**Driverless carrier for heavy machine chassis, 5 t**

**Why**
We move part-built construction-machine chassis through customers' halls, with vehicles that we build and maintain ourselves. Cranes are now the bottleneck. We need a heavy-load automated guided vehicle that our crews can keep running on site.

**What it must do**
- Carry one 5,000 kg chassis, its centre of mass within 50 mm of the middle of its four seats, lengthwise.
- Travel at 25 m/min or more, laden; start and hold on 2 % ramps.
- Run on 48 V with 3 kW rated traction power in all, to suit our chargers.
- Work 8 hours on one charge: 1.5 km, half of it laden.
- Turn within a swept radius of 3.1 m.
- Let a crew replace drive parts without tipping the vehicle or working beneath it. A dead vehicle must be towable.

**What it must fit**
- Load fixtures: four seats, 880 mm apart across and 1,505 along (±1), the front pair 215 higher (±1). Each takes four M16 on 276 (along) x 128.
- The chassis belly hangs 320 mm below the front seats, from 300 to 1,150 behind their centres. At that depth a nose 420 wide reaches 80 ahead of them.
- Overall, with everything that sticks out: 3,400 x 1,650 x 620 mm.
- Own mass: 3,000 kg at most; it is slung between sites.
- Floors: fittings 15 mm high; left and right wheel tracks up to 8 mm apart in level.

**Safety and surroundings**
- Indoors, grinding dust, up to 35 °C.
- ISO 3691-4, protective functions to PL d, people on foot nearby. Routes keep 0.5 m free on either side.
- No guide tracks in the floor.

**Business**
- 30 vehicles a year.
- 60,000 euros each; 10,000 for all one-off tooling.
- Maker: a machine-building shop with machining, plate and sheet work, welding, painting and printing. Suppliers cast, forge, mould, extrude, heat-treat and make electronics.

---

**Where wheels can go round a hanging load**

The chassis decides the layout before I do. Its belly hangs 320 mm below the front seats, so the middle of the vehicle can only be a thin floor. The 620 mm height limit keeps the front seats below 620, and the rear ones below 405. A drive tyre of 381 mm leaves too little room for structure under the rear seats. The drive therefore goes in front, under a tall housing, and small wheels go behind.

I set the swivel axis 2,093 mm ahead of the rear axle. With the load 50 mm forward, the front takes 803/2,093 of 49.1 kN, or 18.8 kN. The body puts another 12 kN on the front springs, and the axle itself weighs some 2 kN: about 33 kN on the floor. One steered drive wheel would be simplest, but a 381 x 127 press-on tyre carries 3,000 kg, or 29.4 kN. So I use two, side by side on a turntable. Their speed difference steers them, which saves a steering motor and its reducer; the cost target likes that.

At the rear, castors would let the tail wander, so the wheels are fixed in direction. Two tyres of 1,500 kg would be overloaded, with about 21 kN each. Four carry about 11 kN each, paired in two forks. Each turns on its own bearings, so a pair doesn't scrub as one roller in a turn.

**Traction from 3 kW**

At the brief's limits the vehicle weighs 8,000 kg laden. With 2 % rolling resistance and a 2 % ramp it needs 78.5 kN x 0.04 = 3.1 kN, or 300 N m per wheel. Two 1.5 kW motors give 4.8 N m at 3,000 rpm. Through 112:1 hub reducers at 90 % that is 480 N m per wheel and 32 m/min. The reducers are rated at 1,400 N m and their wheel bearings at 50 kN. The motor brakes hold 2 x 8 x 112 / 0.19 = 9.4 kN at the floor, against 1.6 kN of pull down the ramp.

Steering needs about 920 N m laden, by estimate. The wheels stand 627 mm apart, and at rated torque their couple is 2.5 kN x 0.627 m = 1.6 kN m.

**A drive unit that leaves upwards**

Both motors lie in line, tail to tail, between two plates of a screwed carrier. The carrier rocks ±1.5° on a 50 mm pin, so both tyres stay on an uneven floor. The pin sits in two yokes, which slide on four posts against coil springs. Without springs, hard tyres would pass every floor joint into the turntable bearing and the load. The four springs give 1,084 N/mm together: 18.8 kN of load takes 17 mm of the 25 mm of bump.

For the swivel I weigh a kingpin against a slewing ring. A kingpin fills the middle, where the motor cables must pass. A bought 500 mm ring leaves room for a 90 mm way through both plates. The cables hang loose there for about a metre, which covers ±90° of steering. A dog trips a switch at 92.5° and meets a stop at 96°.

The crew may not work beneath the vehicle, so the unit comes out through the top. Its mount plate lies on two seats under the deck and is held by eight M16 from above. With the body on blocks, the crew unplugs seven leads, lifts the unit 150 mm, moves it 60 forward and hoists it out. The deck's opening follows that path, and a bolted cover closes it. The cover is raised in front, over the swivel encoder and cables, and low behind.

For towing, a 24 V pack opens the brakes. A spanner turns the unit through a 4:1 pinion, and a bolt locks it.

**A body round the well**

The well floor lies 357 mm below the front seats. Between the two front towers a notch 480 mm wide takes the chassis's nose. Under the floor, four 89 mm square tubes and six cross members stand on a 19 mm belly plate. At the front of the well the payload bends this box with 9.4 kN m. Over 105 mm between the plates' middles that is 90 kN, or 5 MPa in the 12.7 mm floor. Thinner plate would hold; I keep the weight low down as ballast against one-sided loads, since the slings allow it. Four pins on the flanks take those slings.

At 30 a year, patterns for a cast frame, forks and hubs would eat the tooling budget. The body is laser- and plasma-cut plate, welded. That asks for flat pieces, few bends, and machining allowance wherever something must run true. Deck, side plates and load pads are S355; most of the rest is S235. The seats for the drive unit are faced to one plane only after welding and stress relief. Wheel hubs are turned from heavy tube. Posts, rocker pin and rear axles are 42CrMo4, turned and ground. Motors, reducers, ring, tyres, bearings, battery, controls and sensors are bought.

**Seeing, stopping and wiring**

With no floor tracks, two lidars in the front corners read the walls and also guard the nose in turns. Safety scanners look ahead and astern, backed by a pressure-sensitive edge in front and a foam bumper behind. Peak torque brakes 7,500 kg with 12.6 kN, at 1.7 m/s². From 0.53 m/s, with 0.08 s to react, that takes about 130 mm.

Controls sit behind the near door, power behind the far one. A fan of 55 m³/h carries off 200 W at a rise of about 12 K. The battery's leads run forward inside the long tubes; others are clipped to walls, clear of the tyres.

**Order of building**

The body is welded, relieved, machined and painted first. Then come wall clips, scanners and bumpers, and the two cabinets, which hang on dowels while they are screwed. The drive unit is built on the bench and lowered through the deck. Rear forks, lidars, battery, pads and covers follow. The battery lifts out under the rear hatch; six nipples grease the posts and rocker.

**Against the brief**

One change that I call for below, the switches on the seats, isn't yet in the model that follows, and it holds up its release.

- Payload 5,000 kg: to be tested. Tyres and hub bearings have room by the loads above; the slewing ring's rating and the body's peak stress, up to about 105 MPa at the door openings by estimate, as the skirt's slope takes 4 of the 61 mm below them, still need proof.
- Speed: met, 32 m/min. Ramp: met, 300 N m needed of 480.
- 48 V and 3 kW: met, with two 1.5 kW motors on a 48 V battery.
- One shift: to be tested. I expect 1.6 kWh for controls and 0.6 for travel, from 3.8.
- Swept radius: met, 2.73 m at the safety edge's corner.
- Seats: met, 1,505.5 along, 880 across, 214.5 step, each with four M16 threads on 276 x 128. Belly and nose: met, with 37 mm below and 30 on each side.
- Size: met, 3,050 x 1,476 x 555 mm over safety edge, bumper, sling pins and cover; 3,083 long with the tow ring in.
- Mass: met at 2,500 kg, to be confirmed on the scales. Slinging: not shown; the four pins and their bosses still need a strength sum and a proof load.
- 15 mm fittings: not shown yet, even on new tyres. The lower edges of the nose and the safety edge lie 56 mm up; on an even floor they clear 34 mm laden and about 26 in a full stop. Where the tracks differ by 8 mm, one corner loses about 8 more and keeps 26 - 8 = 18 mm. Edges at 50, like the rest of the skirt, would keep only about 12, so the side plates slope down to 50 over their first half metre. The front sling pins' heads, 57 up, keep about 20. Over a fitting that leaves 18 - 15 = 3 mm, of which the tyres' squash takes about 2 by estimate. The last 1 mm is finer than my estimates: squash, spring tolerance and how far the tyres may wear have to be worked out before release, then tested, and the edges raised if nothing is left. The taller gap for feet is to be tested too.
- 8 mm of level: met straight ahead, with 1.2° of the rocker's 1.5°. Swivelled: to be tested. Halfway it takes about 1.4°, and at 90° the rocker can't follow a sideways lean, so the tyres must take 1 mm across their width.
- Drive service from above: met in layout; the time is to be tested. The rear forks, which don't drive, still unbolt from below.
- Towing: to be tested. Steering a laden vehicle by hand takes about 230 N m on the spanner, and the brakes shut above about 0.5 m/s.
- Dust and 35 °C: to be tested, with about 47 °C in the power cabinet.
- No floor tracks: met.
- ISO 3691-4 and PL d: missed until travel on a part load is barred, as told below; the rest is to be tested. Nothing watches the flanks behind the front corners, so the free 0.5 m is essential. Screwed into the nose, the tow ring stands 33 mm ahead of the safety edge and would touch first on the centre line. So it stays off in service, kept with the 24 V pack, and goes in only to tow.
- Cost and tooling: not costed; shop hours and suppliers' prices have yet to be added up against the 60,000 and 10,000 euros, before release. Cut plate, turned hubs and the missing steering motor serve them.

Two more compromises are mine. Standing on three points, the vehicle needs its load on all four seats; a quarter load on one front seat alone leaves a margin of only about 1.3 against lifting a rear fork, by estimate. The rocker's stops must be proved to catch that lean while a crane sets the chassis down, wheels straight ahead; a switch on each seat, pressed by the chassis itself, must bar travel unless all four are pressed, or none. That need is missed so far: where the chassis meets the fixture on each seat, the switches' stroke and their leads' way to the safety controller have still to be worked out. And the posts drag in their bushes under hard braking. That stays open: the friction, and whether it locks the springs in a stop, must be calculated before the bushes' length and spacing are released.

design.py (build123d, millimetres) builds the pieces and their assembly, and ends with product, the parts list, where each made piece names the folder of its shop programs. Its other words: bodies: what moves as one, the first standing still; joins: how the copies of a body hold; joints: a tree, each at 0 in the pose drawn; stops: copies that meet at the end of a range; couples: gears, screws, belts and cables; rolls: how it runs on the floor; springs: their two ends; cables: drawn only; order: each copy with the way it comes from, and how far; show: about six seconds of the product at work; along: threaded on before the wire is fixed; carries: the load of its use; yearly: how many are made in a year; spec: the ratings, loads, sizes and flows of such a product; drives: what moves each axis; tools: tool points with their payload; tolerances: datums, sizes and fits that matter, by piece. Part 1 of 5:

FILE: design.py
"""Heavy-load automated guided vehicle: a welded, stepped body on one swivelling two-motor drive unit and two rear wheel sets."""

import math

from build123d import *


# Stock plate and sheet
DECK_T, HEAVY_T, PLATE_T, MEDIUM_T, WALL_T, LIGHT_T, FRAME_T, PANEL_T, SHEET_T, THIN_T = 31.75, 25.4, 19.05, 15.88, 12.7, 9.53, 6.35, 4.76, 3.04, 1.9
PITCH = {3: 0.5, 4: 0.7, 5: 0.8, 6: 1, 8: 1.25, 10: 1.5, 12: 1.75, 16: 2, 20: 2.5, 24: 3}
CLEAR = {3: 3.4, 4: 4.5, 5: 5.5, 6: 6.6, 8: 9, 10: 11, 12: 13.5, 16: 17.5, 20: 21, 24: 25}
LEAD_IN, EDGE_BREAK = 1, 0.5  # chamfers on shafts and hubs, and on bushes
SINK = 2.24  # countersink across, in screw diameters (ISO 10642)
FIT_UP = 0.2  # round a plate that is welded into an opening
SIDES = (-1, 1)  # near and far; x runs to the rear

# Body
LENGTH, WIDTH, SKIRT_Z, DECK_Z = 2840, 1340, 50, 515
HALF = WIDTH / 2
FRONT_SKIRT_Z, FRONT_SKIRT_END = SKIRT_Z + 6, 600  # the nose dives in a stop, so its edge lies higher; the skirt slopes down from it and reaches its full depth at this x
INNER, UNDER_Z = HALF - PLATE_T, DECK_Z - DECK_T
LEDGE_X, LEDGE_Z, LEDGE_R, LEDGE_END, LEDGE_LAP = 6, 186, 100, 116, 25
FRONT_X, FRONT_R, FRONT_END = 78, 150, 238
POCKET, POCKET_R, POCKET_LAP = 146, 30, 13
NOTCH_X, NOTCH_Y, TOWER_X = 985, 240, 1350
SLOPE_X, SLOPE, SLOPE_R = 2340, 48, 25
REAR_X, REAR_Z = 2415, 310
BEAM, BEAM_WALL, BEAM_R, OUTER_BEAM_END = 88.9, 7.94, 16, 2300
CROSS_X, RIB_X = (1340, 1850), 1130
BEAM_PITCH = (2 * INNER - BEAM) / 3
BELLY_Z = SKIRT_Z + PLATE_T
BEAM_Z, FLOOR_Z = BELLY_Z + BEAM / 2, BELLY_Z + BEAM + WALL_T
DUCT_D, SCANNER_DUCT_D, GROMMET_WALL = 60, 20, 2  # cable ways through the bulkheads and the ledge
BAY_Y, BAY_OPENING = 242, (350, 456)
REAR_MID, SEAT_Z = (REAR_X + LENGTH) / 2, REAR_Z - WALL_T
REAR_ROOM = LENGTH - REAR_X - 2 * MEDIUM_T
PAD_Y, PAD_W, FRONT_PAD_X, FRONT_PAD_L, REAR_PAD_L = 440, 360, 1122, 405, 390
FRONT_PAD_T, REAR_PAD_T = MEDIUM_T, PLATE_T
FIXTURE_HOLES, PAD_SCREWS = (276, 128), (248, 264)
REAR_HATCH, REAR_HATCH_SCREWS = (388, 514), (340, 474)
HATCH_LIFTS = [(0, s * 240) for s in SIDES]  # M8 threads that take handles or jacking screws
WINDOW, WINDOW_Y, WINDOW_Z, WINDOW_SCREWS = (310, 222), 312, 349, (285, 197)
PANE_T, GAP = 4.76, 3
PANE_HOLE, PANE_SLEEVE, SLEEVE_L, GASKET_T = 10.8, 10, 6, 1.5
GASKET_FITTED = SLEEVE_L - PANE_T
HATCH, HATCH_X, HATCH_Z, HATCH_SCREWS = (326, 110), 1123, 396, (294, 76)
SOCKET_RISE, SOCKET_BODY, SOCKET_SCREWS = 20, (50, 26), 62
ISOLATOR_D, ISOLATOR_DEEP, ISOLATOR_T, ISOLATOR_SCREWS, ISOLATOR_POLES, ISOLATOR_BOOT = 56, 60, 10, (56, 56), 28, 24  # in the far hatch
KNOB_STEM_D, KNOB_STEM_L, KNOB_COLLAR_D, KNOB_COLLAR_T, KNOB_PLAY = 16, 30, 22, 4, 0.1  # the collar holds the isolator's knob captive
PIN_X, PIN_Z, PIN_D, PIN_L, PIN_HEAD, PIN_HEAD_L, PIN_THREAD_L, PIN_RUN_OUT = (180, 2383), 88, 52, 68, 62, 10, 48, 8
SPANNER_HOLE, SPANNER_DEPTH, SPANNER_Z = 8, 10, 15  # under each pin
BOSS_D, BOSS_L, TOW_Z = 44, 32, 148
EDGE_L, EDGE_DEEP, EDGE_H, EDGE_LIP = 1140, 52, 45, 3
EDGE_Z = FRONT_SKIRT_Z + EDGE_H / 2
RAIL, RAIL_STEM, RAIL_L, RAIL_SCREWS, EDGE_LEAD_Y, EDGE_LEAD_D = (25, 8), 12, 1060, [-500 + 200 * k for k in range(6)], -550, 12
SCANNER_X, SCANNER, SCANNER_R, SCANNER_SCREWS, SCANNER_LEAD_Y = 42, (70, 92, 92), 30, (32, 68), -58
SCANNER_DIP, WEDGE_T, SCANNER_THREAD_L = 4, 3.7, 10  # the front scanner looks down, so its plane lies under 200 from 630 ahead of it (ISO 3691-4)
LIDAR_X, LIDAR_Y, LIDAR_D, LIDAR_SCREWS, LIDAR_PLUGS = 160, 582, 54, (54, 54), 24
DUCTS, HATCH_WAYS = [(s * BEAM_PITCH / 2, BEAM_Z) for s in SIDES], [(s * 400, HATCH_Z + SOCKET_RISE) for s in SIDES]
ANTENNAS, STUD_D, STUD_PITCH, ANTENNA_STUD_L = [(s * 120, 400) for s in SIDES], 16, 1.5, 22  # outside the hull, on the notch's front wall

# Rear guards: a foam bumper on a beam, a panel of switches, and a scanner that hangs upside down, half in the wall
REAR_EDGE_Z, REAR_SCANNER_Z, REAR_LEAD_X, REAR_LEAD_Z = 82, 200, 2792, 100
BUMPER_BEAM, BUMPER_WALL, BUMPER_H, BUMPER_DEEP, BUMPER_MITRE = 44.45, 3.18, 50, 120, 85  # it trips within 15 and yields 60 more, and is then still 40 clear of keys, button and scanner
REAR_PANEL, REAR_PANEL_SCREWS, SCANNER_WAY, SCANNER_WAY_AT, STOP_WAY = (410, 90), (380, 50), (122, 108), (-11, 160), 50
REAR_PANEL_Z = REAR_SCANNER_Z + PANEL_T + REAR_PANEL[1] / 2
CONTROLS, CONTROL_WAY = [(-100, 0), (100, 0), (155, 0)], (36, 46)  # reset button, mode key and power key
BEZEL_D, BEZEL_H, BUTTON_D, BUTTON_TRAVEL, KEYWAY = 29.5, 11, 22.5, 4, (3.2, 12.95)  # 22 mm controls and their notch, IEC 60947-5-1

# Cover, about the swivel axis
SWIVEL_X, COVER_R, COVER_Y, RIM_H = 535, 410, 395, 37
RAMP_X, RAMP, COVER_BEND = -62, 20, 4
RAMP_END = RAMP_X + (RIM_H - FRAME_T) / math.tan(math.radians(RAMP))
EAR = [(-316, 261), (-355, 315), (-195, 444), (-138, COVER_Y)]
RIM_ANGLE, REAR_RIM_W, REAR_RIM_X = 79, 66, 26
SLEEVE_D, SLEEVE_BORE, SLEEVE_FLOOR = 22, 15, 6
COVER_WELLS, COVER_LEGS = [[(x, s * y) for s in SIDES] for x, y in ((-324, 192), (-88, 370))]
COVER_SCREWS, COVER_THREAD_L = [(302, -240), (362, 0), (302, 240)], 18

# Doors and cabinets; depths count outward from the side plate's inner face
DOOR, DOOR_R, DOOR_X, DOOR_Z, HINGE_GAP = (628, 342), 4, 576, 285, 4
DOOR_RIB_X, DOOR_RIB_SPREAD, DOOR_RIB_H = (318, 810), 260, 25  # they keep the door flat on its seal
TIE_X, TIE_HOLE, LOOP_DROP = (335, 480, 625), 5, 145  # the doors' leads are tied to the upper rib, and hang in a loop at the hinges
DOOR_IN = PLATE_T - SHEET_T
RECESS, RECESS_X, RECESS_Z, RECESS_LEAN, PAN_LAP = (350, 155), 537, 322, 12, 8
SCREEN, SCREEN_BODY, SCREEN_SCREWS, SCREEN_AT, STOP_AT = (96, 80), (76, 62), (86, 70), (-50, 88), (56, 112)  # along and up the recess
FAR_STOP, STOP_HOLE, RELEASE_AT = (590, 350), 22.3, (590, 230)
FAN_AT, FILTER_AT, VENT, VENT_BEZEL, FILTER_DEEP, FAN, FAN_T = (720, 270), (420, 310), 125, 150, 18, 120, 25
LATCH_X, LATCH_RISE, LATCH, LATCH_T, LATCH_SCREWS = 838, 24, (28, 85), 7, (-20, -56)
HANDLE, HANDLE_T, LATCH_BUTTON, LATCH_BUTTON_Y = (20, 76), 7, 14, -42
HINGE_X, HINGE_DEPTH, HINGE_SPREAD, HINGE_SCREWS = DOOR_X - DOOR[0] / 2 + 6.5, PLATE_T - 8, 230, (6, 16)
CABINET_X, CABINET, CABINET_BEND = 584, (660, 340, 190), 2
JAMB, JAMB_RISE, MOUTH, MOUTH_X = (684, 380), 182, (556, 294), 588  # the jamb stays 8 below the deck, clear of its fillet weld
JAMB_SCREWS, JAMB_PILOTS = [(x, s * JAMB_RISE) for x in (-290, 0, 290) for s in SIDES], [(x, s * JAMB_RISE) for x in (-145, 145) for s in SIDES]
PILOT, PILOT_L, PILOT_DEPTH, PILOT_HOLE = 6, 24, 14, 6.4  # doorway and cabinet hang on two dowels until they are screwed
CABINET_SCREWS, CABINET_THREAD_L = [(CABINET_X + x, DOOR_Z + y) for x, y in JAMB_SCREWS], 13
CABINET_PILOTS = [(CABINET_X + x, DOOR_Z + y) for x, y in JAMB_PILOTS if y > 0]
SEAL_W, SEAL_FREE, SEAL_WALL, MOUTH_R = 12, 9.5, 1.2, 5  # the shut door squeezes the hollow seal by 3 mm, with 46 N at the latch
SEAL_FITTED = DOOR_IN - LIGHT_T + 0.5  # its sponge wall gives this much
ENTRY_X, ENTRY_RISE, ENTRY, ENTRY_PITCH, ENTRY_WAY = (380, 800), 148, (128, 26), 20, 17
PANEL, PANEL_SCREWS, PANEL_BOSS, PANEL_BOSS_D = (548, 250), (524, 226), 12, 15
PANEL_DEPTH = THIN_T + PANEL_BOSS + PANEL_T - CABINET[2]
BOARD, BOARD_T, BOARD_R, BOARD_X, BOARD_Z, BOARD_SCREWS, BOARD_HOLE, STANDOFF = (100, 80), 1.6, 3, 500, 345, (90, 70), 3.2, 10
BOARD_PLUGS = {"J1": (-25, 30), "J2": (15, 30), "J3": (27, -30), "J4": (1, -30), "J5": (-19, -30), "J6": (-34, -30)}
# Electrical units: width, height, depth and how far the terminals stand off the plate
UNITS = {"Network switch": (50, 110, 85, 32), "Safety controller": (96, 110, 95, 32), "Navigation computer": (160, 130, 60, 32),
         "Motion controller": (110, 130, 50, 32), "Fused terminals": (70, 80, 50, 32), "Servo drive": (56, 150, 120, 50),
         "Converter": (96, 60, 65, 50), "Contactor": (50, 80, 70, 50), "Positive block": (46, 80, 60, 50), "Main fuse": (46, 80, 62, 50),
         "Negative block": (46, 80, 60, 50), "Wireless client": (70, 70, 34, 20), "Remote receiver": (60, 70, 30, 20), "Sounder": (64, 64, 40, 20),
         "Precharge resistor": (40, 22, 24, 14), "Branch fuse": (36, 26, 30, 18), "Tow relay": (36, 26, 40, 18)}
LUG, LUG_T, STRIP_H = 16, 3, 8
LAYOUT = {-1: [("Network switch", 345, 285), ("Safety controller", 425, 285), ("Navigation computer", 560, 285), ("Motion controller", 712, 285), ("Fused terminals", 820, 285)],
          1: [("Servo drive", 342, 275), ("Servo drive", 418, 275), ("Converter", 500, 235), ("Contactor", 580, 285), ("Contactor", 646, 285),
              ("Positive block", 712, 285), ("Main fuse", 778, 285), ("Negative block", 836, 285), ("Precharge resistor", 580, 380), ("Branch fuse", 640, 196), ("Tow relay", 690, 378)]}
RADIOS = {"Wireless client": 95, "Remote receiver": 0, "Sounder": -95}  # heights on the near cabinet's front end
BATTERY, BATTERY_X, BATTERY_SCREWS, BATTERY_PLUG_Y, BATTERY_PLUG_Z = (290, 390, 195), 2635, (220, 418), (186, 200), 140

# Swivel
GROUND_T, DECK_OPENING, MOUNT_D, CABLE_BORE = 25, 660, 620, 90
FACING = 3  # milled off each seat after welding and stress relief
MOUNT_Z, FACED_T, TABLE_T = 459, DECK_T - FACING, DECK_T - 2 * FACING
MOUNT_TOP = MOUNT_Z + FACED_T
MOUNT_X, MOUNT_SPAN, MOUNT_SEAT, MOUNT_LEDGE, MOUNT_NOTCH = -10, 612, (100, 280, 50.8), 50, (23, 80)  # two rebated bars under the deck carry the unit
MOUNT_SEAT_Z = UNDER_Z - MOUNT_SEAT[2]
MOUNT_THREADS, MOUNT_PINS, MOUNT_DOWEL_HOLE = [(23, s * y) for s in SIDES for y in (64, 118)], [(23, 91)], 10.5  # from a bar's inner edge
LIFT_CLEAR, LIFT_SHIFT, YOKE_WAY, WHEEL_WAY = 150, -60, 334, (400, 772)  # the unit leaves through the lid: up off its seats, forward, and out
MOUNT_ARM, MOUNT_ARM_X, ARM_ROOT = (66, 760), -75, MOUNT_D / 2 + 5  # two arms reach over the wheels to the cover's side screws
LEG_L = DECK_Z + RIM_H - MOUNT_TOP
MOUNT_HOLDS, TABLE_HOLDS = [(-62, s * y) for s in SIDES for y in (335, 365)], (340, 350)  # holes that hold the plates on the mill
BALL_D, RACE_PLAY, DOWEL, DOWEL_L = 20, 0.04, 10, 40
RING_D, RACE_D, RING_H, RING_STEP, OUTER_CIRCLE, INNER_CIRCLE, OUTER_BOLTS, INNER_BOLTS = 500, 400, 42, 10, 456, 350, 16, 12
MODULE, RING_TEETH, PINION_TEETH, BACKLASH = 4, 72, 18, 0.3
PINION_W, PINION_HUB, PINION_HUB_L, PINION_Z, PINION_SCREW_Z, PINION_WAY = 16, 30, 31, 432, 38, 84
ENCODER_FLANGE, ENCODER_SCREWS, ENCODER_NOSE, ENCODER_NOSE_L, ENCODER_SHAFT, ENCODER_SHAFT_L = 63.5, (52.4, 52.4), 36, 10, 10, 20  # 58 mm encoder with square flange
ENCODER_PLATE, ENCODER_PLATE_SCREWS, MESH_SETTING = (90, 130), (60, 104), 2
ENCODER_X = -MODULE * (RING_TEETH - PINION_TEETH) / 2
TURNTABLE, TURNTABLE_R, DOG_X, RING_SEAT_D, SPRING_SEAT_D = (500, 400), 60, RING_D / 2 + 6, 420, 97
TURNTABLE_Z = MOUNT_Z - RING_H - RING_STEP - TABLE_T
STEER, TRIP, SWING = 90, 92.5, 96  # the controller's range; where the dog trips a switch; where it meets a stop bolt
STOP_R, STOP_HEAD, DOG_W, DOG_TOP = 273, 30, 50, MOUNT_Z - 6
DOG_H = DOG_TOP - TURNTABLE_Z + FACING
SWITCH_ANGLE = TRIP + math.degrees(math.asin(DOG_W / 2 / STOP_R))
STOP_ANGLE = SWING + math.degrees(math.asin((DOG_W + STOP_HEAD) / 2 / STOP_R))
CABLE_NOTCH, CABLE_NOTCH_R, DIVE_R = (128, 700), 262, 380
POWER_D, SIGNAL_D, CLIP_REACH, CLIP_WALL, CLIP_FOOT = 16, 7, {22: 18, 16: 14.5, 12: 13, 7: 12}, 2.3, 1.6  # the motors' cables, and their P-clips
LANES, LANE_CLIP_X = [(76, SIGNAL_D), (106, POWER_D), (140, POWER_D), (172, SIGNAL_D)], -20  # their service loop on the mount plate
LANE_SCREWS = [(LANE_CLIP_X, y - CLIP_REACH[d]) for y, d in LANES]

# For towing, a spanner on a second pinion steers the unit, and a bolt through the mount plate into the dog locks it
STEERING_AT = (-ENCODER_X * math.cos(math.radians(240)), -ENCODER_X * math.sin(math.radians(240)))
STEERING_W, STEERING_COLLAR, STEERING_COLLAR_L, STEERING_FLOAT, STEERING_LAND, HEXAGON, HEXAGON_L = 28, 40, 11, 0.5, 3, 24, 16
STEERING_D, STEERING_BUSH_D, STEERING_BUSH_L, STEERING_FLANGE, STEERING_FLANGE_T, STEERING_SHIM_T = 30, 34, 24, 42, 2, 1
CIRCLIP_D, CIRCLIP_T, CIRCLIP_SLOT = 28.6, 1.5, 1.6  # DIN 471
STEERING_SHOULDER = STEERING_W + STEERING_COLLAR_L
CIRCLIP_Z = STEERING_SHOULDER + STEERING_FLOAT + FACED_T + STEERING_FLANGE_T + STEERING_SHIM_T
HEXAGON_Z = CIRCLIP_Z + CIRCLIP_SLOT + STEERING_LAND
LOCK_R, LOCK_DEPTH, LOCK_ANGLES, LOCK_PARKED = DOG_X + HEAVY_T / 2, 24, range(-STEER, STEER + 1, 30), 180  # the threads at 0 and 180 also take the lifting eyes

# P-clips on the walls: bundles across and up the bulkhead, the far lidar's pair under the deck, single leads under the ledge and in the battery bay
BUNDLE_D, PAIR_D, BUNDLE_Z, PAIR_X, BAY_LEAD_Z, BAY_CLIP_X = 22, 12, DOOR_Z + ENTRY_RISE, 106, (90, 116, 142), (2530, 2740)
BUNDLE_SCREWS = [(y, BUNDLE_Z - CLIP_REACH[BUNDLE_D]) for y in (-260, 0, 260)]
RISER_SCREWS = [(y + CLIP_REACH[BUNDLE_D], DOOR_Z) for y, _ in HATCH_WAYS]
PAIR_SCREWS = [(PAIR_X + CLIP_REACH[PAIR_D], s * y) for s in SIDES for y in (170, 300)]
LEDGE_SCREWS = [(FRONT_X + WALL_T / 2, y) for y in (-220, -370)]
BAY_SCREWS = [(x, z + CLIP_REACH[SIGNAL_D]) for z in BAY_LEAD_Z for x in BAY_CLIP_X]

# Drive wheels: press-on tyres 15 x 5 x 11 1/4 inch
TYRE_D, TYRE_W, HUB_D, WHEEL_Y, BAND_T = 381, 127, 285.8, 250, 8
AXLE_Z = TYRE_D / 2
HUB_RECESS, HUB_WEB, HUB_PILOT, HUB_CIRCLE, HUB_SCREWS = 256, (40, 65), 200, 226, 10
HUB_BORE = HUB_PILOT + 0.15  # bored wider than the pilot: the tyre's band closes it again
REDUCER_PILOT, REDUCER_PILOT_L, REDUCER_CIRCLE, REDUCER_SCREWS, RATIO = 170, 12, 196, 8, 112
MOTOR, MOTOR_PILOT, MOTOR_CIRCLE, MOTOR_FLANGE_T, MOTOR_L, MOTOR_SHAFT = 130, 110, 145, 14, 195, 22  # 130 servo flange
MOTOR_SOCKETS, SOCKET_BACK, SOCKET_TOP, PLUG_L = (16, -18), 172, 90, 65
KEY_TOP, INPUT_D, INPUT_SCREW_Z = MOTOR_SHAFT / 2 + 2.5, 58, 14

# Suspension and rocker
POSTS, POST_D, SLIDE_D, SPIGOT, SPIGOT_L, SPOT_FACE, SPOT_DEPTH = (400, 220), 57.15, 40, 32, 5, 42, 4
REBOUND, BUMP, ROCK, PLAY, PRESS = 10, 25, 1.5, 0.05, 0.07
POST_PLAY, SPIGOT_PLAY, NOSE_IN, NOSE_L = 0.2, 0.02, 5, 10  # four posts share their pitch errors; their tapered noses find the bushes
BUFFER_D, BUFFER_T, BUFFER_GRIP = 57, 12, 1.8
BUSH_ROOM = 0.1  # a bush's bore is turned this much wider: pressing it in takes 0.06 of that
RELIEF, RELIEF_W, RELIEF_RAMP, RELIEF_R = 0.3, 2.5, 1.1, 0.8  # undercut DIN 509 E at ground shoulders
SPRING_D, SPRING_WIRE, SPRING_COILS, SPRING_FITTED, SPRING_FREE = 95, 16, 5, 170, 181  # 271 N/mm: the payload takes 16 mm of the bump, a full stop 6 more
YOKE, GUIDE_BUSH_D, GUIDE_BUSH_L, GREASE_ROOM = (95.25, 320, 88.9), 47, 30, 10  # two bushes a post, with grease between them
GUIDE_RISE = 4  # the pair sits high in the yoke, so the lower wiper stays above the post's nose at full rebound
WIPER_T, WIPER_GRIP, ROCKER_WIPER_D = 4, 0.4, 58  # sealing rings G 40 x 47 x 4 and G 50 x 58 x 4, tight in the bore and on the shaft
NIPPLE, NIPPLE_THREAD_L, GROOVE_W, GROOVE_DEEP, GREASE_HOLE = 6, 8, 4, 1.5, 3  # grease nipples DIN 71412
ROCKER_Z = TURNTABLE_Z - SPRING_FITTED - YOKE[2] / 2
POST_L, POST_SHOULDER, SEAT_DEPTH = SPRING_FITTED + YOKE[2] + REBOUND, SPRING_FITTED - BUMP - BUFFER_T, SPIGOT_L + 1
ROCKER_D, ROCKER_BUSH_D, ROCKER_BUSH_L, ROCKER_FLANGE, ROCKER_FLANGE_T, ROCKER_L, ROCKER_SPAN = 50, 66, 32, 80, 6, 492, POSTS[0] - YOKE[0]
WASHER_D, WASHER_T, END_THREAD_L = 60, WALL_T, 32  # on the yokes and rear forks the washer bridges a bore under a tight M16
CROSS_PLATE_X, CROSS_PLATE_Z, CHEEK_Y, CHEEK_L, CHEEK_H, ROCKER_STOP_Y = 121, (85, 270), 240, 304, 220, 140
REBATE, JOINT_PITCH, JOINT_THREAD_L, JOINT_SINK, JOINT_SINK_D, JOINT_DOWEL_DEPTH = 3, 48, 26, 13, 20, 22  # the carrier is screwed together from finished plates
CROSS_PLATE_Y, JOINT_Z = CHEEK_Y - GROUND_T + REBATE, sum(CROSS_PLATE_Z) / 2
JOINT_SCREWS_Z = [JOINT_Z + (k - 1.5) * JOINT_PITCH for k in range(4)]
CHEEK_SCREWS, CHEEK_DOWELS = [[(s * (CROSS_PLATE_X + GROUND_T / 2), z - AXLE_Z) for s in SIDES for z in heights] for heights in (JOINT_SCREWS_Z, [JOINT_Z])]
NIPPLE_Z, NIPPLE_ROOM, CLIP_Y, CLIP_THREAD_L = 236, 60, 100, 11
ROCKER_STOP_Z = -(YOKE[2] / 2 + 12 + ROCKER_STOP_Y * math.sin(math.radians(ROCK))) / math.cos(math.radians(ROCK))
ROCKER_STOPS = [(s * ROCKER_STOP_Y, ROCKER_STOP_Z) for s in SIDES]

# Rear wheels: twin press-on tyres 10 x 4 x 6 1/2 inch, each on its own hub and two 6308 bearings
REAR_TYRE_D, REAR_TYRE_W, REAR_HUB_D, REAR_HUB_BORE, REAR_WHEEL_Y = 254, 101.6, 165.1, 80, 475
BEARING_D, BEARING_OD, BEARING_B, BEARING_BALL = 40, 90, 23, 15
SHIM_D, SHIM_T = 50, 6  # packs of DIN 988 rings part the wheels and fill the welded fork
FORK_Y, FORK_L, FORK_R, FORK_TOP, FORK_BOLTS, FORK_HOLE, AXLE_L = REAR_TYRE_W + 1.5 * SHIM_T, 210, 45, (330, 290), (280, 240), 40.5, 257
FORK_Z = SEAT_Z - PLATE_T - WALL_T
SEAT_BOLTS = [(i * FORK_BOLTS[0] / 2, s * REAR_WHEEL_Y + j * FORK_BOLTS[1] / 2) for s in SIDES for i in SIDES for j in SIDES]
AXLE_D, BEARING_SEAT = BEARING_D - 0.02, BEARING_OD - 0.015  # g6 and M7: the outer rings turn under the load, and the tyre's band closes their seats further, so the bearings have C4 clearance
DISTANCE_PIPE, DISTANCE_L = (48.3, 40.9), REAR_TYRE_W - 2 * BEARING_B  # 1 1/2 inch pipe, schedule 40
TYRE_SEAT = [0, 0.13]  # what press-on tyres ask of their hub

UP, DOWN = (Align.CENTER, Align.CENTER, Align.MIN), (Align.CENTER, Align.CENTER, Align.MAX)


# Patterns and features
def corners(size, at=(0, 0)):
    return [(at[0] + i * size[0] / 2, at[1] + j * size[1] / 2) for i in SIDES for j in SIDES]


def polar(r, angle):
    return r * math.cos(math.radians(angle)), r * math.sin(math.radians(angle))


def circle(d, count):
    """A bolt circle that straddles the axes."""
    return [polar(d / 2, 360 * (k + 0.5) / count) for k in range(count)]


def grown(size, by):
    return size[0] + 2 * by, size[1] + 2 * by


def block(x0, x1, y0, y1, mode=Mode.ADD):
    with Locations((x0, y0)):
        Rectangle(x1 - x0, y1 - y0, align=Align.MIN, mode=mode)


def holes(points, d):
    with Locations(*points):
        Circle(d / 2, mode=Mode.SUBTRACT)


def tapped(points, d, depth, face=Plane.XY):
    """Blind threads into a face, drilled two pitches deeper."""
    with Locations(face), Locations(*points):
        Cylinder(d / 2, depth, align=DOWN, mode=Mode.SUBTRACT)
        Cylinder(round(d - PITCH[d], 1) / 2, depth + 2 * PITCH[d], align=DOWN, mode=Mode.SUBTRACT)


def blind(points, d, depth, face=Plane.XY):
    with Locations(face), Locations(*points):
        Cylinder(d / 2, depth, align=DOWN, mode=Mode.SUBTRACT)


def dowel_holes(points, d, depth, face):
    """Blind and reamed, ending in the drill's point."""
    blind(points, d, depth, face)
    with Locations(face.offset(-depth)), Locations(*points):
        Cone(0, d / 2, 0.3 * d, align=DOWN, mode=Mode.SUBTRACT)


def grease_way(length, face):
    """A nipple's thread, drilled on into a bore."""
    blind([(0, 0)], NIPPLE, NIPPLE_THREAD_L, face)
    blind([(0, 0)], NIPPLE - PITCH[NIPPLE], length, face)


def dowels(d):
    return [(0, s * d / 2) for s in SIDES]


def countersunk(points, d, z):
    with Locations(*[(*p, z) for p in points]):
        CounterSinkHole(CLEAR[d] / 2, SINK * d / 2, counter_sink_angle=90)


def bent(points, t, r):
    """The section of a bent sheet: t thick on the left of the line, with inner radius r."""
    line = [Vector(p) for p in points]
    ways = [(b - a).normalized() for a, b in zip(line, line[1:])]
    lefts = [Vector(-w.Y, w.X) for w in ways]
    back = [p + (m + n) * (t / (1 + m.dot(n))) for p, m, n in zip(line, lefts[:1] + lefts, lefts + lefts[-1:])]
    with BuildSketch() as section:
        Polygon(*line, *back[::-1], align=None)
        for k in range(1, len(line) - 1):
            outer, inner = (line[k], back[k]) if ways[k - 1].cross(ways[k]).Z > 0 else (back[k], line[k])
            fillet(section.vertices().sort_by_distance(outer)[0], r + t)
            fillet(section.vertices().sort_by_distance(inner)[0], r)
    return section.sketch


def rims(part, radii, heights):
    """The circular edges about z with one of these radii at one of these heights."""
    near = lambda value, wanted: any(abs(value - w) < 0.001 for w in wanted)
    return [e for e in part.edges().filter_by(GeomType.CIRCLE) if near(e.radius, radii) and near(e.arc_center.Z, heights)]


def gear(teeth, tip, root, thicker):
    """An involute outline of 20 degrees, with a tooth on +x; tip and root in modules from the pitch circle."""
    pitch = MODULE * teeth / 2
    base, involute = pitch * math.cos(math.radians(20)), lambda a: math.tan(a) - a
    half = lambda r: math.degrees((math.pi * MODULE / 2 + thicker) / 2 / pitch + involute(math.radians(20)) - involute(math.acos(min(base / r, 1))))
    low, high = pitch - root * MODULE, pitch + tip * MODULE
    start = max(low, base)
    radii = [start, (start + high) / 2, high]
    with BuildSketch() as outline:
        with BuildLine():
            for k in range(teeth):
                a = 360 * k / teeth
                for way in SIDES:
                    ThreePointArc(*[polar(r, a + way * half(r)) for r in radii])
                    if low < start:
                        Line(polar(low, a + way * half(low)), polar(start, a + way * half(start)))
                ThreePointArc(polar(high, a - half(high)), polar(high, a), polar(high, a + half(high)))
                ThreePointArc(polar(low, a + half(low)), polar(low, a + 180 / teeth), polar(low, a + 360 / teeth - half(low)))
        make_face()
    return outline.sketch


def slope_at(x):
    """The point of the well's rear slope at x."""
    return x, FLOOR_Z + (x - SLOPE_X) * math.tan(math.radians(SLOPE))


def pad_screws(x):
    return [p for s in SIDES for p in corners(PAD_SCREWS, (x, s * PAD_Y))]


def on_seats(points):
    """Points on a mount seat, and on its twin, about the swivel axis."""
    return [(MOUNT_X + s * (MOUNT_SPAN / 2 + x), s * y) for s in SIDES for x, y in points]


def lug_holes(name, at=(0, 0)):
    """Where an electrical unit is screwed down."""
    return [(at[0], at[1] + s * (UNITS[name][1] + LUG) / 2) for s in SIDES]


# The welded body
def make_far_side_plate():
    with BuildPart() as plate:
        with BuildSketch() as outline:
            toe = LEDGE_Z - LIGHT_T
            Polygon((LEDGE_END, FRONT_SKIRT_Z), (FRONT_SKIRT_END, SKIRT_Z), (LENGTH, SKIRT_Z), (LENGTH, REAR_Z), (REAR_X, REAR_Z), slope_at(REAR_X), (SLOPE_X, FLOOR_Z), (TOWER_X, FLOOR_Z),
                    (TOWER_X, UNDER_Z), (FRONT_END, UNDER_Z), (FRONT_END, toe), (LEDGE_END, toe), align=None)
            fillet(outline.vertices().sort_by_distance((SLOPE_X, FLOOR_Z))[0], SLOPE_R)
            with Locations((DOOR_X + (GAP - HINGE_GAP) / 2, DOOR_Z)):
                RectangleRounded(DOOR[0] + GAP + HINGE_GAP, DOOR[1] + 2 * GAP, DOOR_R + GAP, mode=Mode.SUBTRACT)
            with Locations((HATCH_X, HATCH_Z)):
                RectangleRounded(*grown(HATCH, GAP), 2 * GAP, mode=Mode.SUBTRACT)
            holes([(x, PIN_Z) for x in PIN_X], CLEAR[24])
        extrude(amount=PLATE_T)
        tapped(CABINET_SCREWS, 6, CABINET_THREAD_L, Plane.XY.offset(PLATE_T))
        dowel_holes(CABINET_PILOTS, PILOT, PILOT_DEPTH, Plane.XY.offset(PLATE_T))
    return plate.part


def make_near_side_plate():
    with BuildPart() as plate:
        add(make_far_side_plate())
        mirror(about=Plane.XY.offset(PLATE_T / 2), mode=Mode.REPLACE)
    return plate.part


def make_deck():
    with BuildPart() as deck:
        with BuildSketch():
            block(FRONT_X, TOWER_X, -HALF, HALF)
            block(NOTCH_X, TOWER_X, -NOTCH_Y, NOTCH_Y, Mode.SUBTRACT)
            with Locations(*[(FRONT_X, s * HALF) for s in SIDES]):
                RectangleRounded(2 * POCKET, 2 * POCKET, POCKET_R, mode=Mode.SUBTRACT)
            with Locations((SWIVEL_X, 0)):
                Circle(DECK_OPENING / 2, mode=Mode.SUBTRACT)  # the drive unit's way out, under the cover
                with Locations((MOUNT_X, 0)):
                    RectangleRounded(MOUNT_SPAN + 2 * (MOUNT_LEDGE + GAP), YOKE_WAY, 20, mode=Mode.SUBTRACT)
                with Locations((LIFT_SHIFT, 0)):
                    RectangleRounded(*WHEEL_WAY, 25, mode=Mode.SUBTRACT)
            holes(pad_screws(FRONT_PAD_X), 10)
        extrude(amount=DECK_T)
        tapped(COVER_WELLS + COVER_SCREWS, 8, COVER_THREAD_L, Plane((SWIVEL_X, 0, DECK_T)))
        tapped([(x, -y) for x, y in PAIR_SCREWS], 5, CLIP_THREAD_L, -Plane.XY)
    return deck.part


def make_mount_seat():
    """Its inner edge is x = 0; the rocker pin's end bolt passes the notch on the way out"""
    wide, length, high = MOUNT_SEAT
    with BuildPart() as seat:
        with BuildSketch():
            block(0, wide, -length / 2, length / 2)
            RectangleRounded(2 * MOUNT_NOTCH[0], MOUNT_NOTCH[1], 12, mode=Mode.SUBTRACT)
            holes(MOUNT_THREADS, 16)
            holes(MOUNT_PINS, DOWEL)
        extrude(amount=high)
        with BuildSketch(Plane.XZ):
            block(0, MOUNT_LEDGE + GAP, MOUNT_Z + FACING - MOUNT_SEAT_Z, high)  # flush with the deck's opening
            block(0, MOUNT_LEDGE, MOUNT_Z - MOUNT_SEAT_Z, high)
        extrude(amount=length, both=True, mode=Mode.SUBTRACT)
    return seat.part


def make_front_wall():
    """Its z = 0 stands on the ledge."""
    line = [(FRONT_END, HALF), (FRONT_X, HALF), (FRONT_X, -HALF), (FRONT_END, -HALF)]
    with BuildPart() as wall:
        extrude(bent(line, WALL_T, FRONT_R - WALL_T), UNDER_Z - LEDGE_Z, dir=(0, 0, 1))
        with BuildSketch(Plane.YZ.offset(FRONT_X)):
            with Locations(*[(s * WINDOW_Y, WINDOW_Z - LEDGE_Z) for s in SIDES]):
                RectangleRounded(*grown(WINDOW, GAP), 2 * GAP)
        extrude(amount=WALL_T, mode=Mode.SUBTRACT)
    return wall.part


def make_ledge_front():
    line = [(LEDGE_END, HALF), (LEDGE_X, HALF), (LEDGE_X, -HALF), (LEDGE_END, -HALF)]
    with BuildPart() as front:
        extrude(bent(line, LIGHT_T, LEDGE_R - LIGHT_T), LEDGE_Z - LIGHT_T - FRONT_SKIRT_Z, dir=(0, 0, 1))
        with BuildSketch(Plane.YZ.offset(LEDGE_X)):
            with Locations((0, TOW_Z - FRONT_SKIRT_Z)):
                Circle(CLEAR[24] / 2)
            with Locations(*[(y, EDGE_Z - FRONT_SKIRT_Z) for y in RAIL_SCREWS]):
                Circle(CLEAR[6] / 2)
            with Locations((EDGE_LEAD_Y, EDGE_Z - FRONT_SKIRT_Z)):
                Circle(EDGE_LEAD_D / 2)  # the safety edge's lead
        extrude(amount=LIGHT_T, mode=Mode.SUBTRACT)
    return front.part


SCANNER_FOOT = Location((0, 0, WEDGE_T), (0, -SCANNER_DIP, 0))
SCANNER_HEADS = [(x, y, -(WEDGE_T + LIGHT_T + x * math.sin(math.radians(SCANNER_DIP))) / math.cos(math.radians(SCANNER_DIP))) for x, y in corners(SCANNER_SCREWS)]  # under the ledge


def ledge_outline():
    with BuildSketch() as outline:
        block(LEDGE_X, FRONT_END, -HALF, HALF)
        fillet(outline.vertices().group_by(Axis.X)[0], LEDGE_R)
        with Locations((FRONT_X + LEDGE_LAP + HALF, 0)):
            RectangleRounded(WIDTH, WIDTH - 2 * LEDGE_LAP, FRONT_R - LEDGE_LAP, mode=Mode.SUBTRACT)
        holes([(SCANNER_X, SCANNER_LEAD_Y)], SCANNER_DUCT_D)
        holes(LEDGE_SCREWS, 5)
    return outline.sketch


def make_ledge_top():
    with BuildPart() as top:
        extrude(ledge_outline(), LIGHT_T)
        with Locations(*[Pos(SCANNER_X, 0, LIGHT_T) * SCANNER_FOOT * Location(head, (180, 0, 0)) for head in SCANNER_HEADS]):
            CounterSinkHole(CLEAR[5] / 2, SINK * 5 / 2, 2 * LIGHT_T, 90)
    return top.part


def make_pocket_floor():
    """About the lidar's axis, for the far corner; the near one is turned over."""
    x0, y1 = FRONT_X + WALL_T + FIT_UP - LIDAR_X, HALF - WALL_T - FIT_UP - LIDAR_Y
    with BuildPart() as floor:
        with BuildSketch() as outline:
            block(x0, FRONT_X + POCKET + POCKET_LAP - LIDAR_X, HALF - POCKET - POCKET_LAP - LIDAR_Y, y1)
            fillet(outline.vertices().sort_by_distance((x0, y1))[0], FRONT_R - WALL_T - FIT_UP)
            holes([(0, 0)], LIDAR_D + 2)
            holes(corners(LIDAR_SCREWS), 4)
        extrude(amount=WALL_T)
    return floor.part


def make_front_bulkhead():
    with BuildPart() as wall:
        with BuildSketch():
            block(-INNER, INNER, SKIRT_Z, UNDER_Z)
            holes(DUCTS + HATCH_WAYS, DUCT_D)
            holes(ANTENNAS, STUD_D)
            holes(BUNDLE_SCREWS + RISER_SCREWS, 5)
        extrude(amount=PLATE_T)
    return wall.part


def make_rear_bulkhead():
    with BuildPart() as wall:
        with BuildSketch():
            block(-INNER, INNER, BELLY_Z, REAR_Z)
            holes(DUCTS, DUCT_D)
        extrude(amount=MEDIUM_T)
    return wall.part


def plain_plate(length, width, t):
    with BuildPart() as plate:
        with BuildSketch():
            Rectangle(length, width)
        extrude(amount=t)
    return plate.part


def make_rear_wall():
    with BuildPart() as wall:
        with BuildSketch():
            block(-INNER, INNER, SKIRT_Z, REAR_Z)
            with Locations(SCANNER_WAY_AT):
                RectangleRounded(*SCANNER_WAY, 4, mode=Mode.SUBTRACT)
            with Locations((0, REAR_PANEL_Z - STOP_WAY / 2)):
                RectangleRounded(STOP_WAY, 2 * STOP_WAY, 8, mode=Mode.SUBTRACT)
            with Locations((0, REAR_PANEL_Z)), Locations(*CONTROLS):
                RectangleRounded(*CONTROL_WAY, 4, mode=Mode.SUBTRACT)
            holes(corners(REAR_PANEL_SCREWS, (0, REAR_PANEL_Z)), 6)
            holes([(y, REAR_EDGE_Z) for y in RAIL_SCREWS], CLEAR[6])
            holes([(-EDGE_LEAD_Y, REAR_EDGE_Z)], EDGE_LEAD_D)
        extrude(amount=MEDIUM_T)
    return wall.part


def make_bumper_beam():
    """x along it, z to the rear"""
    with BuildPart() as beam:
        with BuildSketch(Plane.YZ), Locations((0, BUMPER_BEAM / 2)):
            RectangleRounded(BUMPER_BEAM, BUMPER_BEAM, 2 * BUMPER_WALL)
            RectangleRounded(BUMPER_BEAM - 2 * BUMPER_WALL, BUMPER_BEAM - 2 * BUMPER_WALL, BUMPER_WALL, mode=Mode.SUBTRACT)
        extrude(amount=EDGE_L / 2, both=True)
        with Locations(*[(y, 0) for y in RAIL_SCREWS]):
            Hole(CLEAR[6] / 2)
        with Locations((-EDGE_LEAD_Y, 0)):
            Hole(EDGE_LEAD_D / 2)
    return beam.part


def make_notch_wall():
    return plain_plate(TOWER_X - PLATE_T - NOTCH_X, UNDER_Z - FLOOR_Z, PLATE_T)


def make_tower_wall():
    return plain_plate(INNER - NOTCH_Y, UNDER_Z - FLOOR_Z, PLATE_T)


def make_tower_rib():
    """A diaphragm under a front pad, cut back for the charging socket"""
    wide, high = INNER - NOTCH_Y - PLATE_T, UNDER_Z - FLOOR_Z
    with BuildPart() as rib:
        with BuildSketch() as outline:
            Polygon((0, 0), (wide, 0), (wide, high / 2), (wide / 4, high / 2), (wide / 4, high), (0, high), align=None)
            fillet(outline.vertices().sort_by_distance((wide / 4, high / 2))[0], 40)
        extrude(amount=PLATE_T)
    return rib.part


def make_bay_wall():
    with BuildPart() as wall:
        with BuildSketch():
            block(REAR_X + MEDIUM_T, LENGTH - MEDIUM_T, BELLY_Z, SEAT_Z - PLATE_T)
            holes([(REAR_LEAD_X, REAR_LEAD_Z)], SCANNER_DUCT_D)
            holes(BAY_SCREWS, 5)
        extrude(amount=PLATE_T)
    return wall.part


def make_edge_strip():
    return plain_plate(REAR_ROOM, INNER - PAD_Y - PAD_W / 2 - 1, WALL_T)


def make_belly():
    """Closes the well's box and carries the battery"""
    with BuildPart() as belly:
        with BuildSketch():
            block(NOTCH_X, REAR_X + 2 * MEDIUM_T, -INNER, INNER)
            block(REAR_X, LENGTH - MEDIUM_T, -BAY_Y - 2 * MEDIUM_T, BAY_Y + 2 * MEDIUM_T)
            with Locations(*[(PIN_X[1] - 6, s * INNER) for s in SIDES]):
                RectangleRounded(BOSS_D + 32, 2 * BOSS_L + 20, 8, mode=Mode.SUBTRACT)  # round the sling pins' bosses
            holes(corners(BATTERY_SCREWS, (BATTERY_X, 0)), 8)
        extrude(amount=PLATE_T)
    return belly.part


def beam(length):
    with BuildPart() as tube:
        with BuildSketch(Plane.YZ):
            RectangleRounded(BEAM, BEAM, BEAM_R)
            RectangleRounded(BEAM - 2 * BEAM_WALL, BEAM - 2 * BEAM_WALL, BEAM_R - BEAM_WALL, mode=Mode.SUBTRACT)
        extrude(amount=length)
    return tube.part


def make_inner_beam():
    return beam(REAR_X - NOTCH_X)


def make_outer_beam():
    return beam(OUTER_BEAM_END - NOTCH_X)


def make_cross_member():
    return beam(BEAM_PITCH - BEAM)


def make_well_floor():
    line = [slope_at(REAR_X - WALL_T * math.sin(math.radians(SLOPE))), (SLOPE_X, FLOOR_Z), (NOTCH_X, FLOOR_Z)]
    with BuildPart() as floor:
        extrude(Plane.XZ * bent(line, WALL_T, SLOPE_R), INNER, both=True)
    return floor.part


def make_well_liner():
    line = [(NOTCH_X + 1, FLOOR_Z), (SLOPE_X, FLOOR_Z), slope_at(REAR_X - 0.5)]
    with BuildPart() as liner:
        extrude(Plane.XZ * bent(line, SHEET_T, SLOPE_R - SHEET_T), HALF, both=True)
        with BuildSketch():
            block(NOTCH_X, TOWER_X + 1, NOTCH_Y - 1, HALF)
            mirror(about=Plane.XZ)
        extrude(amount=REAR_Z, mode=Mode.SUBTRACT)
    return liner.part


def make_rear_seat():
    """Carries the rear pads and hatch, with the wheel forks under it"""
    with BuildPart() as seat:
        with BuildSketch():
            Rectangle(REAR_ROOM, 2 * INNER)
            RectangleRounded(*BAY_OPENING, 20, mode=Mode.SUBTRACT)
            holes(pad_screws(0), 10)
            holes(SEAT_BOLTS, 16)
            holes(corners(REAR_HATCH_SCREWS), 6)
        extrude(amount=PLATE_T)
    return seat.part


def make_boss():
    with BuildPart() as boss:
        Cylinder(BOSS_D / 2, BOSS_L, align=UP)
        chamfer(boss.edges().filter_by(GeomType.CIRCLE), LEAD_IN)
        Hole(24 / 2)
    return boss.part


def frame(size, t, border, radius, screws, d):
    with BuildPart() as plate:
        with BuildSketch():
            RectangleRounded(*size, 2 * GAP)
            RectangleRounded(*grown(size, -border), radius, mode=Mode.SUBTRACT)
            holes(corners(screws), d)
        extrude(amount=t)
    return plate.part


def make_window_frame():
    return frame(grown(WINDOW, GAP - FIT_UP), FRAME_T, 14, 30, WINDOW_SCREWS, 6)


def make_hatch_frame():
    return frame(grown(HATCH, GAP - FIT_UP), MEDIUM_T, 18, 38, HATCH_SCREWS, 10)


# What is screwed to the body
def pad(length, t):
    with BuildPart() as plate:
        with BuildSketch():
            RectangleRounded(length, PAD_W, 5)
            holes(corners(FIXTURE_HOLES), 16)
        extrude(amount=t)
        countersunk(corners(PAD_SCREWS), 10, t)
    return plate.part


def make_front_pad():
    return pad(FRONT_PAD_L, FRONT_PAD_T)


def make_rear_pad():
    return pad(REAR_PAD_L, REAR_PAD_T)


def make_rear_hatch():
    with BuildPart() as hatch:
        with BuildSketch():
            RectangleRounded(*REAR_HATCH, 5)
            holes(HATCH_LIFTS, 8)
        extrude(amount=FRAME_T)
        countersunk(corners(REAR_HATCH_SCREWS), 6, FRAME_T)
    return hatch.part


def make_rear_panel():
    with BuildPart() as plate:
        with BuildSketch():
            RectangleRounded(*REAR_PANEL, 5)
            holes([(0, 0)] + CONTROLS, STOP_HOLE)
            with Locations(*CONTROLS):
                Rectangle(*KEYWAY, align=(Align.CENTER, Align.MIN), mode=Mode.SUBTRACT)
            holes(corners(REAR_PANEL_SCREWS), CLEAR[6])
        extrude(amount=PANEL_T)
    return plate.part


def make_scanner_shelf():
    with BuildPart() as shelf:
        with BuildSketch():
            RectangleRounded(*SCANNER[:2], 8)
            holes(corners(SCANNER_SCREWS), CLEAR[5])
        extrude(amount=PANEL_T)
    return shelf.part


def make_scanner_wedge():
    with BuildPart() as wedge:
        extrude(scanner_outline(), 2 * WEDGE_T)
        split(bisect_by=Plane(SCANNER_FOOT), keep=Keep.BOTTOM)
        with Locations(SCANNER_FOOT), Locations(*corners(SCANNER_SCREWS)):
            Hole(CLEAR[5] / 2)
    return wedge.part


def make_window():
    with BuildPart() as pane:
        with BuildSketch():
            RectangleRounded(*WINDOW, GAP)
            holes(corners(WINDOW_SCREWS), PANE_HOLE)  # room for the pane to grow
        extrude(amount=PANE_T)
    return pane.part


def make_window_gasket():
    """A cushion for the pane: the wheel bay behind it is open to the floor."""
    return frame(WINDOW, GASKET_T, 11, 30, WINDOW_SCREWS, PANE_HOLE)


def side_hatch():
    with BuildPart() as hatch:
        with BuildSketch():
            RectangleRounded(*HATCH, GAP)
            holes(corners(HATCH_SCREWS), CLEAR[10])
        extrude(amount=SHEET_T)
    return hatch.part


def make_charging_hatch():
    with BuildPart() as hatch:
        add(side_hatch())
        with BuildSketch():
            with Locations((0, SOCKET_RISE)):
                RectangleRounded(*grown(SOCKET_BODY, 0.3), 3)
                with GridLocations(SOCKET_SCREWS, 0, 2, 1):
                    Circle(CLEAR[3] / 2)
        extrude(amount=SHEET_T, mode=Mode.SUBTRACT)
    return hatch.part


def make_isolator_hatch():
    with BuildPart() as hatch:
        add(side_hatch())
        Hole(ISOLATOR_D / 2 + 0.3)
        with Locations(*corners(ISOLATOR_SCREWS)):
            Hole(CLEAR[4] / 2)
    return hatch.part

def make_side_pin():
    """A sling pin; its shoulder lies at z = 0."""
    with BuildPart() as pin:
        Cylinder(PIN_D / 2, PIN_L, align=UP)
        with Locations((0, 0, PIN_L)):
            Cylinder(PIN_HEAD / 2, PIN_HEAD_L, align=DOWN)
        Cylinder(24 / 2, PIN_THREAD_L, align=DOWN)  # M24
        chamfer(rims(pin, [PIN_D / 2, PIN_HEAD / 2], [0, PIN_L]), LEAD_IN)
        chamfer(rims(pin, [24 / 2], [-PIN_THREAD_L]), 2 * LEAD_IN)
        with Locations(Plane.XZ.offset(PIN_D / 2)), Locations((0, SPANNER_Z)):
            Cylinder(SPANNER_HOLE / 2, SPANNER_DEPTH, align=DOWN, mode=Mode.SUBTRACT)  # for a pin spanner
    return pin.part


# The cover; its z = 0 lies on the deck
def make_cover_top():
    line = [(-2 * COVER_R, RIM_H), (RAMP_X, RIM_H), (RAMP_END, FRAME_T), (2 * COVER_R, FRAME_T)]
    with BuildPart() as top:
        extrude(Plane.XZ * bent(line, SHEET_T, COVER_BEND), HALF, both=True)
        with BuildSketch() as outline:
            Circle(COVER_R)
            Rectangle(2 * COVER_R, 2 * COVER_Y, mode=Mode.INTERSECT)
            Polygon((0, 0), (0, COVER_Y), *EAR[::-1], align=None)
            mirror(about=Plane.XZ)
            fillet([outline.vertices().sort_by_distance((x, s * y))[0] for x, y in EAR[1:3] for s in SIDES], COVER_BEND + SHEET_T)
            holes(COVER_WELLS + COVER_LEGS, SLEEVE_BORE)
            holes(COVER_SCREWS, CLEAR[8])
        extrude(amount=2 * RIM_H, mode=Mode.INTERSECT)
    return top.part


def make_cover_front_rim():
    with BuildPart() as rim:
        with BuildSketch(Plane.XZ.rotated((0, 0, 180 - RIM_ANGLE / 2))):
            block(COVER_R - SHEET_T, COVER_R, 0, RIM_H)
        revolve(axis=Axis.Z, revolution_arc=RIM_ANGLE)
    return rim.part


def make_cover_ear():
    with BuildPart() as ear:
        extrude(bent(EAR[::-1], SHEET_T, COVER_BEND), RIM_H, dir=(0, 0, 1))
    return ear.part


def make_cover_cheek():
    start, end, drop = EAR[-1][0] + 0.2, REAR_RIM_X - 0.2, 0.1
    with BuildPart() as cheek:
        with BuildSketch():
            Polygon((start, 0), (end, 0), (end, FRAME_T - drop), (RAMP_END, FRAME_T - drop), (RAMP_X, RIM_H - drop), (start, RIM_H - drop), align=None)
        extrude(amount=SHEET_T)
    return cheek.part


def make_cover_rear_rim():
    with BuildPart() as rim:
        with BuildSketch():
            Circle(COVER_R)
            block(REAR_RIM_X, COVER_R + 1, -COVER_Y, COVER_Y, Mode.INTERSECT)
            Circle(COVER_R - REAR_RIM_W, mode=Mode.SUBTRACT)
            holes(COVER_SCREWS, CLEAR[8])
        extrude(amount=FRAME_T)
    return rim.part


def make_cover_sleeve(length=RIM_H):
    with BuildPart() as sleeve:
        Cylinder(SLEEVE_D / 2, length, align=UP)
        with Locations((0, 0, length)):
            CounterBoreHole(CLEAR[8] / 2, SLEEVE_BORE / 2, RIM_H - SLEEVE_FLOOR)
    return sleeve.part


def make_cover_leg():
    return make_cover_sleeve(LEG_L)


# Cabinets and doors: x along the vehicle, y up, z outward
def make_cabinet_shell():
    length, height, deep = CABINET
    half = [(height / 2, -deep), (height / 2, -SHEET_T - THIN_T), (JAMB[1] / 2, -SHEET_T - THIN_T)]
    line = [(-y, z) for y, z in half[::-1]] + half
    with BuildPart() as shell:
        extrude(Plane.YZ * bent(line, THIN_T, CABINET_BEND), length / 2, both=True)
        with BuildSketch(Plane.XY.offset(-deep)):
            with Locations(*[(x - CABINET_X, s * ENTRY_RISE) for x in ENTRY_X for s in SIDES]):
                RectangleRounded(*ENTRY, 4)
        extrude(amount=THIN_T, mode=Mode.SUBTRACT)
        with Locations(*JAMB_SCREWS):
            Hole(CLEAR[6] / 2)
        with Locations(*JAMB_PILOTS):
            Hole(PILOT_HOLE / 2)
    return shell.part


END = (CABINET[1] - 2 * THIN_T, CABINET[2] - THIN_T - SHEET_T)
RADIO_SCREWS = [p for name, z in RADIOS.items() for p in lug_holes(name, (z, 0))]


def make_cabinet_end(t=THIN_T):
    with BuildPart() as end:
        with BuildSketch():
            RectangleRounded(*END, CABINET_BEND + 0.5)
        extrude(amount=t)
    return end.part


def make_radio_end():
    with BuildPart() as end:
        add(make_cabinet_end(PANEL_T))
        with Locations(*RADIO_SCREWS):
            Hole(4 / 2)
    return end.part


def hinge_screws():
    return [(HINGE_X + HINGE_SCREWS[0] - CABINET_X, (s * HINGE_SPREAD + t * HINGE_SCREWS[1]) / 2) for s in SIDES for t in SIDES]


def make_cabinet_jamb():
    with BuildPart() as jamb:
        with BuildSketch():
            RectangleRounded(*JAMB, 5)
            with Locations((MOUTH_X - CABINET_X, 0)):
                RectangleRounded(*MOUTH, MOUTH_R, mode=Mode.SUBTRACT)
            holes(JAMB_SCREWS, CLEAR[6])
            holes(JAMB_PILOTS, PILOT_HOLE)
            holes(hinge_screws(), CLEAR[4])
        extrude(amount=SHEET_T)
    return jamb.part


def mouth_ring(t, inset=0):
    with BuildPart() as ring:
        with BuildSketch():
            RectangleRounded(*grown(MOUTH, SEAL_W - inset), MOUTH_R + SEAL_W - inset)
            RectangleRounded(*grown(MOUTH, inset), MOUTH_R + inset, mode=Mode.SUBTRACT)
        extrude(amount=t)
    return ring.part


def make_seal_collar():
    return mouth_ring(LIGHT_T)


def make_panel_boss():
    with BuildPart() as boss:
        Cylinder(PANEL_BOSS_D / 2, PANEL_BOSS, align=UP)
        Hole(6 / 2)
    return boss.part


UNIT_SCREWS = {s: [p for name, x, z in LAYOUT[s] for p in lug_holes(name, (s * (MOUTH_X - x), z - DOOR_Z))] for s in SIDES}
STANDOFFS = corners(BOARD_SCREWS, (MOUTH_X - BOARD_X, BOARD_Z - DOOR_Z))


def panel(side):
    """The plate that carries a cabinet's units, as seen through its door"""
    with BuildPart() as plate:
        with BuildSketch():
            RectangleRounded(*PANEL, 5)
            holes(corners(PANEL_SCREWS), CLEAR[6])
            holes(UNIT_SCREWS[side], 4)
            if side > 0:
                holes(STANDOFFS, 3)
        extrude(amount=PANEL_T)
    return plate.part


def make_control_panel():
    return panel(-1)


def make_power_panel():
    return panel(1)


def door_outline(side):
    with BuildSketch() as outline:
        RectangleRounded(*DOOR, DOOR_R)
        with Locations((side * (DOOR_X - LATCH_X), LATCH_RISE)):
            Circle(20.3 / 2, mode=Mode.SUBTRACT)
            holes([(0, y) for y in LATCH_SCREWS], CLEAR[3])
    return outline.sketch


def make_near_door():
    with BuildPart() as door:
        extrude(door_outline(-1), SHEET_T)
        with Locations((RECESS_X - DOOR_X, RECESS_Z - DOOR_Z)):
            Box(*RECESS, SHEET_T, align=UP, mode=Mode.SUBTRACT)
    return door.part


def make_far_door():
    with BuildPart() as door:
        extrude(door_outline(1), SHEET_T)
        on_door = lambda x, z: (DOOR_X - x, z - DOOR_Z)
        with BuildSketch():
            with Locations(on_door(*FAR_STOP)):
                Circle(STOP_HOLE / 2)
            with Locations(on_door(*RELEASE_AT)):
                Circle((STUD_D + 0.2) / 2)
            with Locations(on_door(*FAN_AT), on_door(*FILTER_AT)):
                RectangleRounded(VENT, VENT, 2)
        extrude(amount=SHEET_T, mode=Mode.SUBTRACT)
    return door.part


def make_door_rib():
    with BuildPart() as rib:
        with BuildSketch():
            block(*DOOR_RIB_X, -DOOR_RIB_H / 2, DOOR_RIB_H / 2)
            holes([(x, 0) for x in TIE_X], TIE_HOLE)
        extrude(amount=SHEET_T)
    return rib.part


def make_latch_rib():
    return plain_plate(DOOR_RIB_SPREAD + SHEET_T, DOOR_RIB_H, SHEET_T)


PAN_H = RECESS[1] + 1
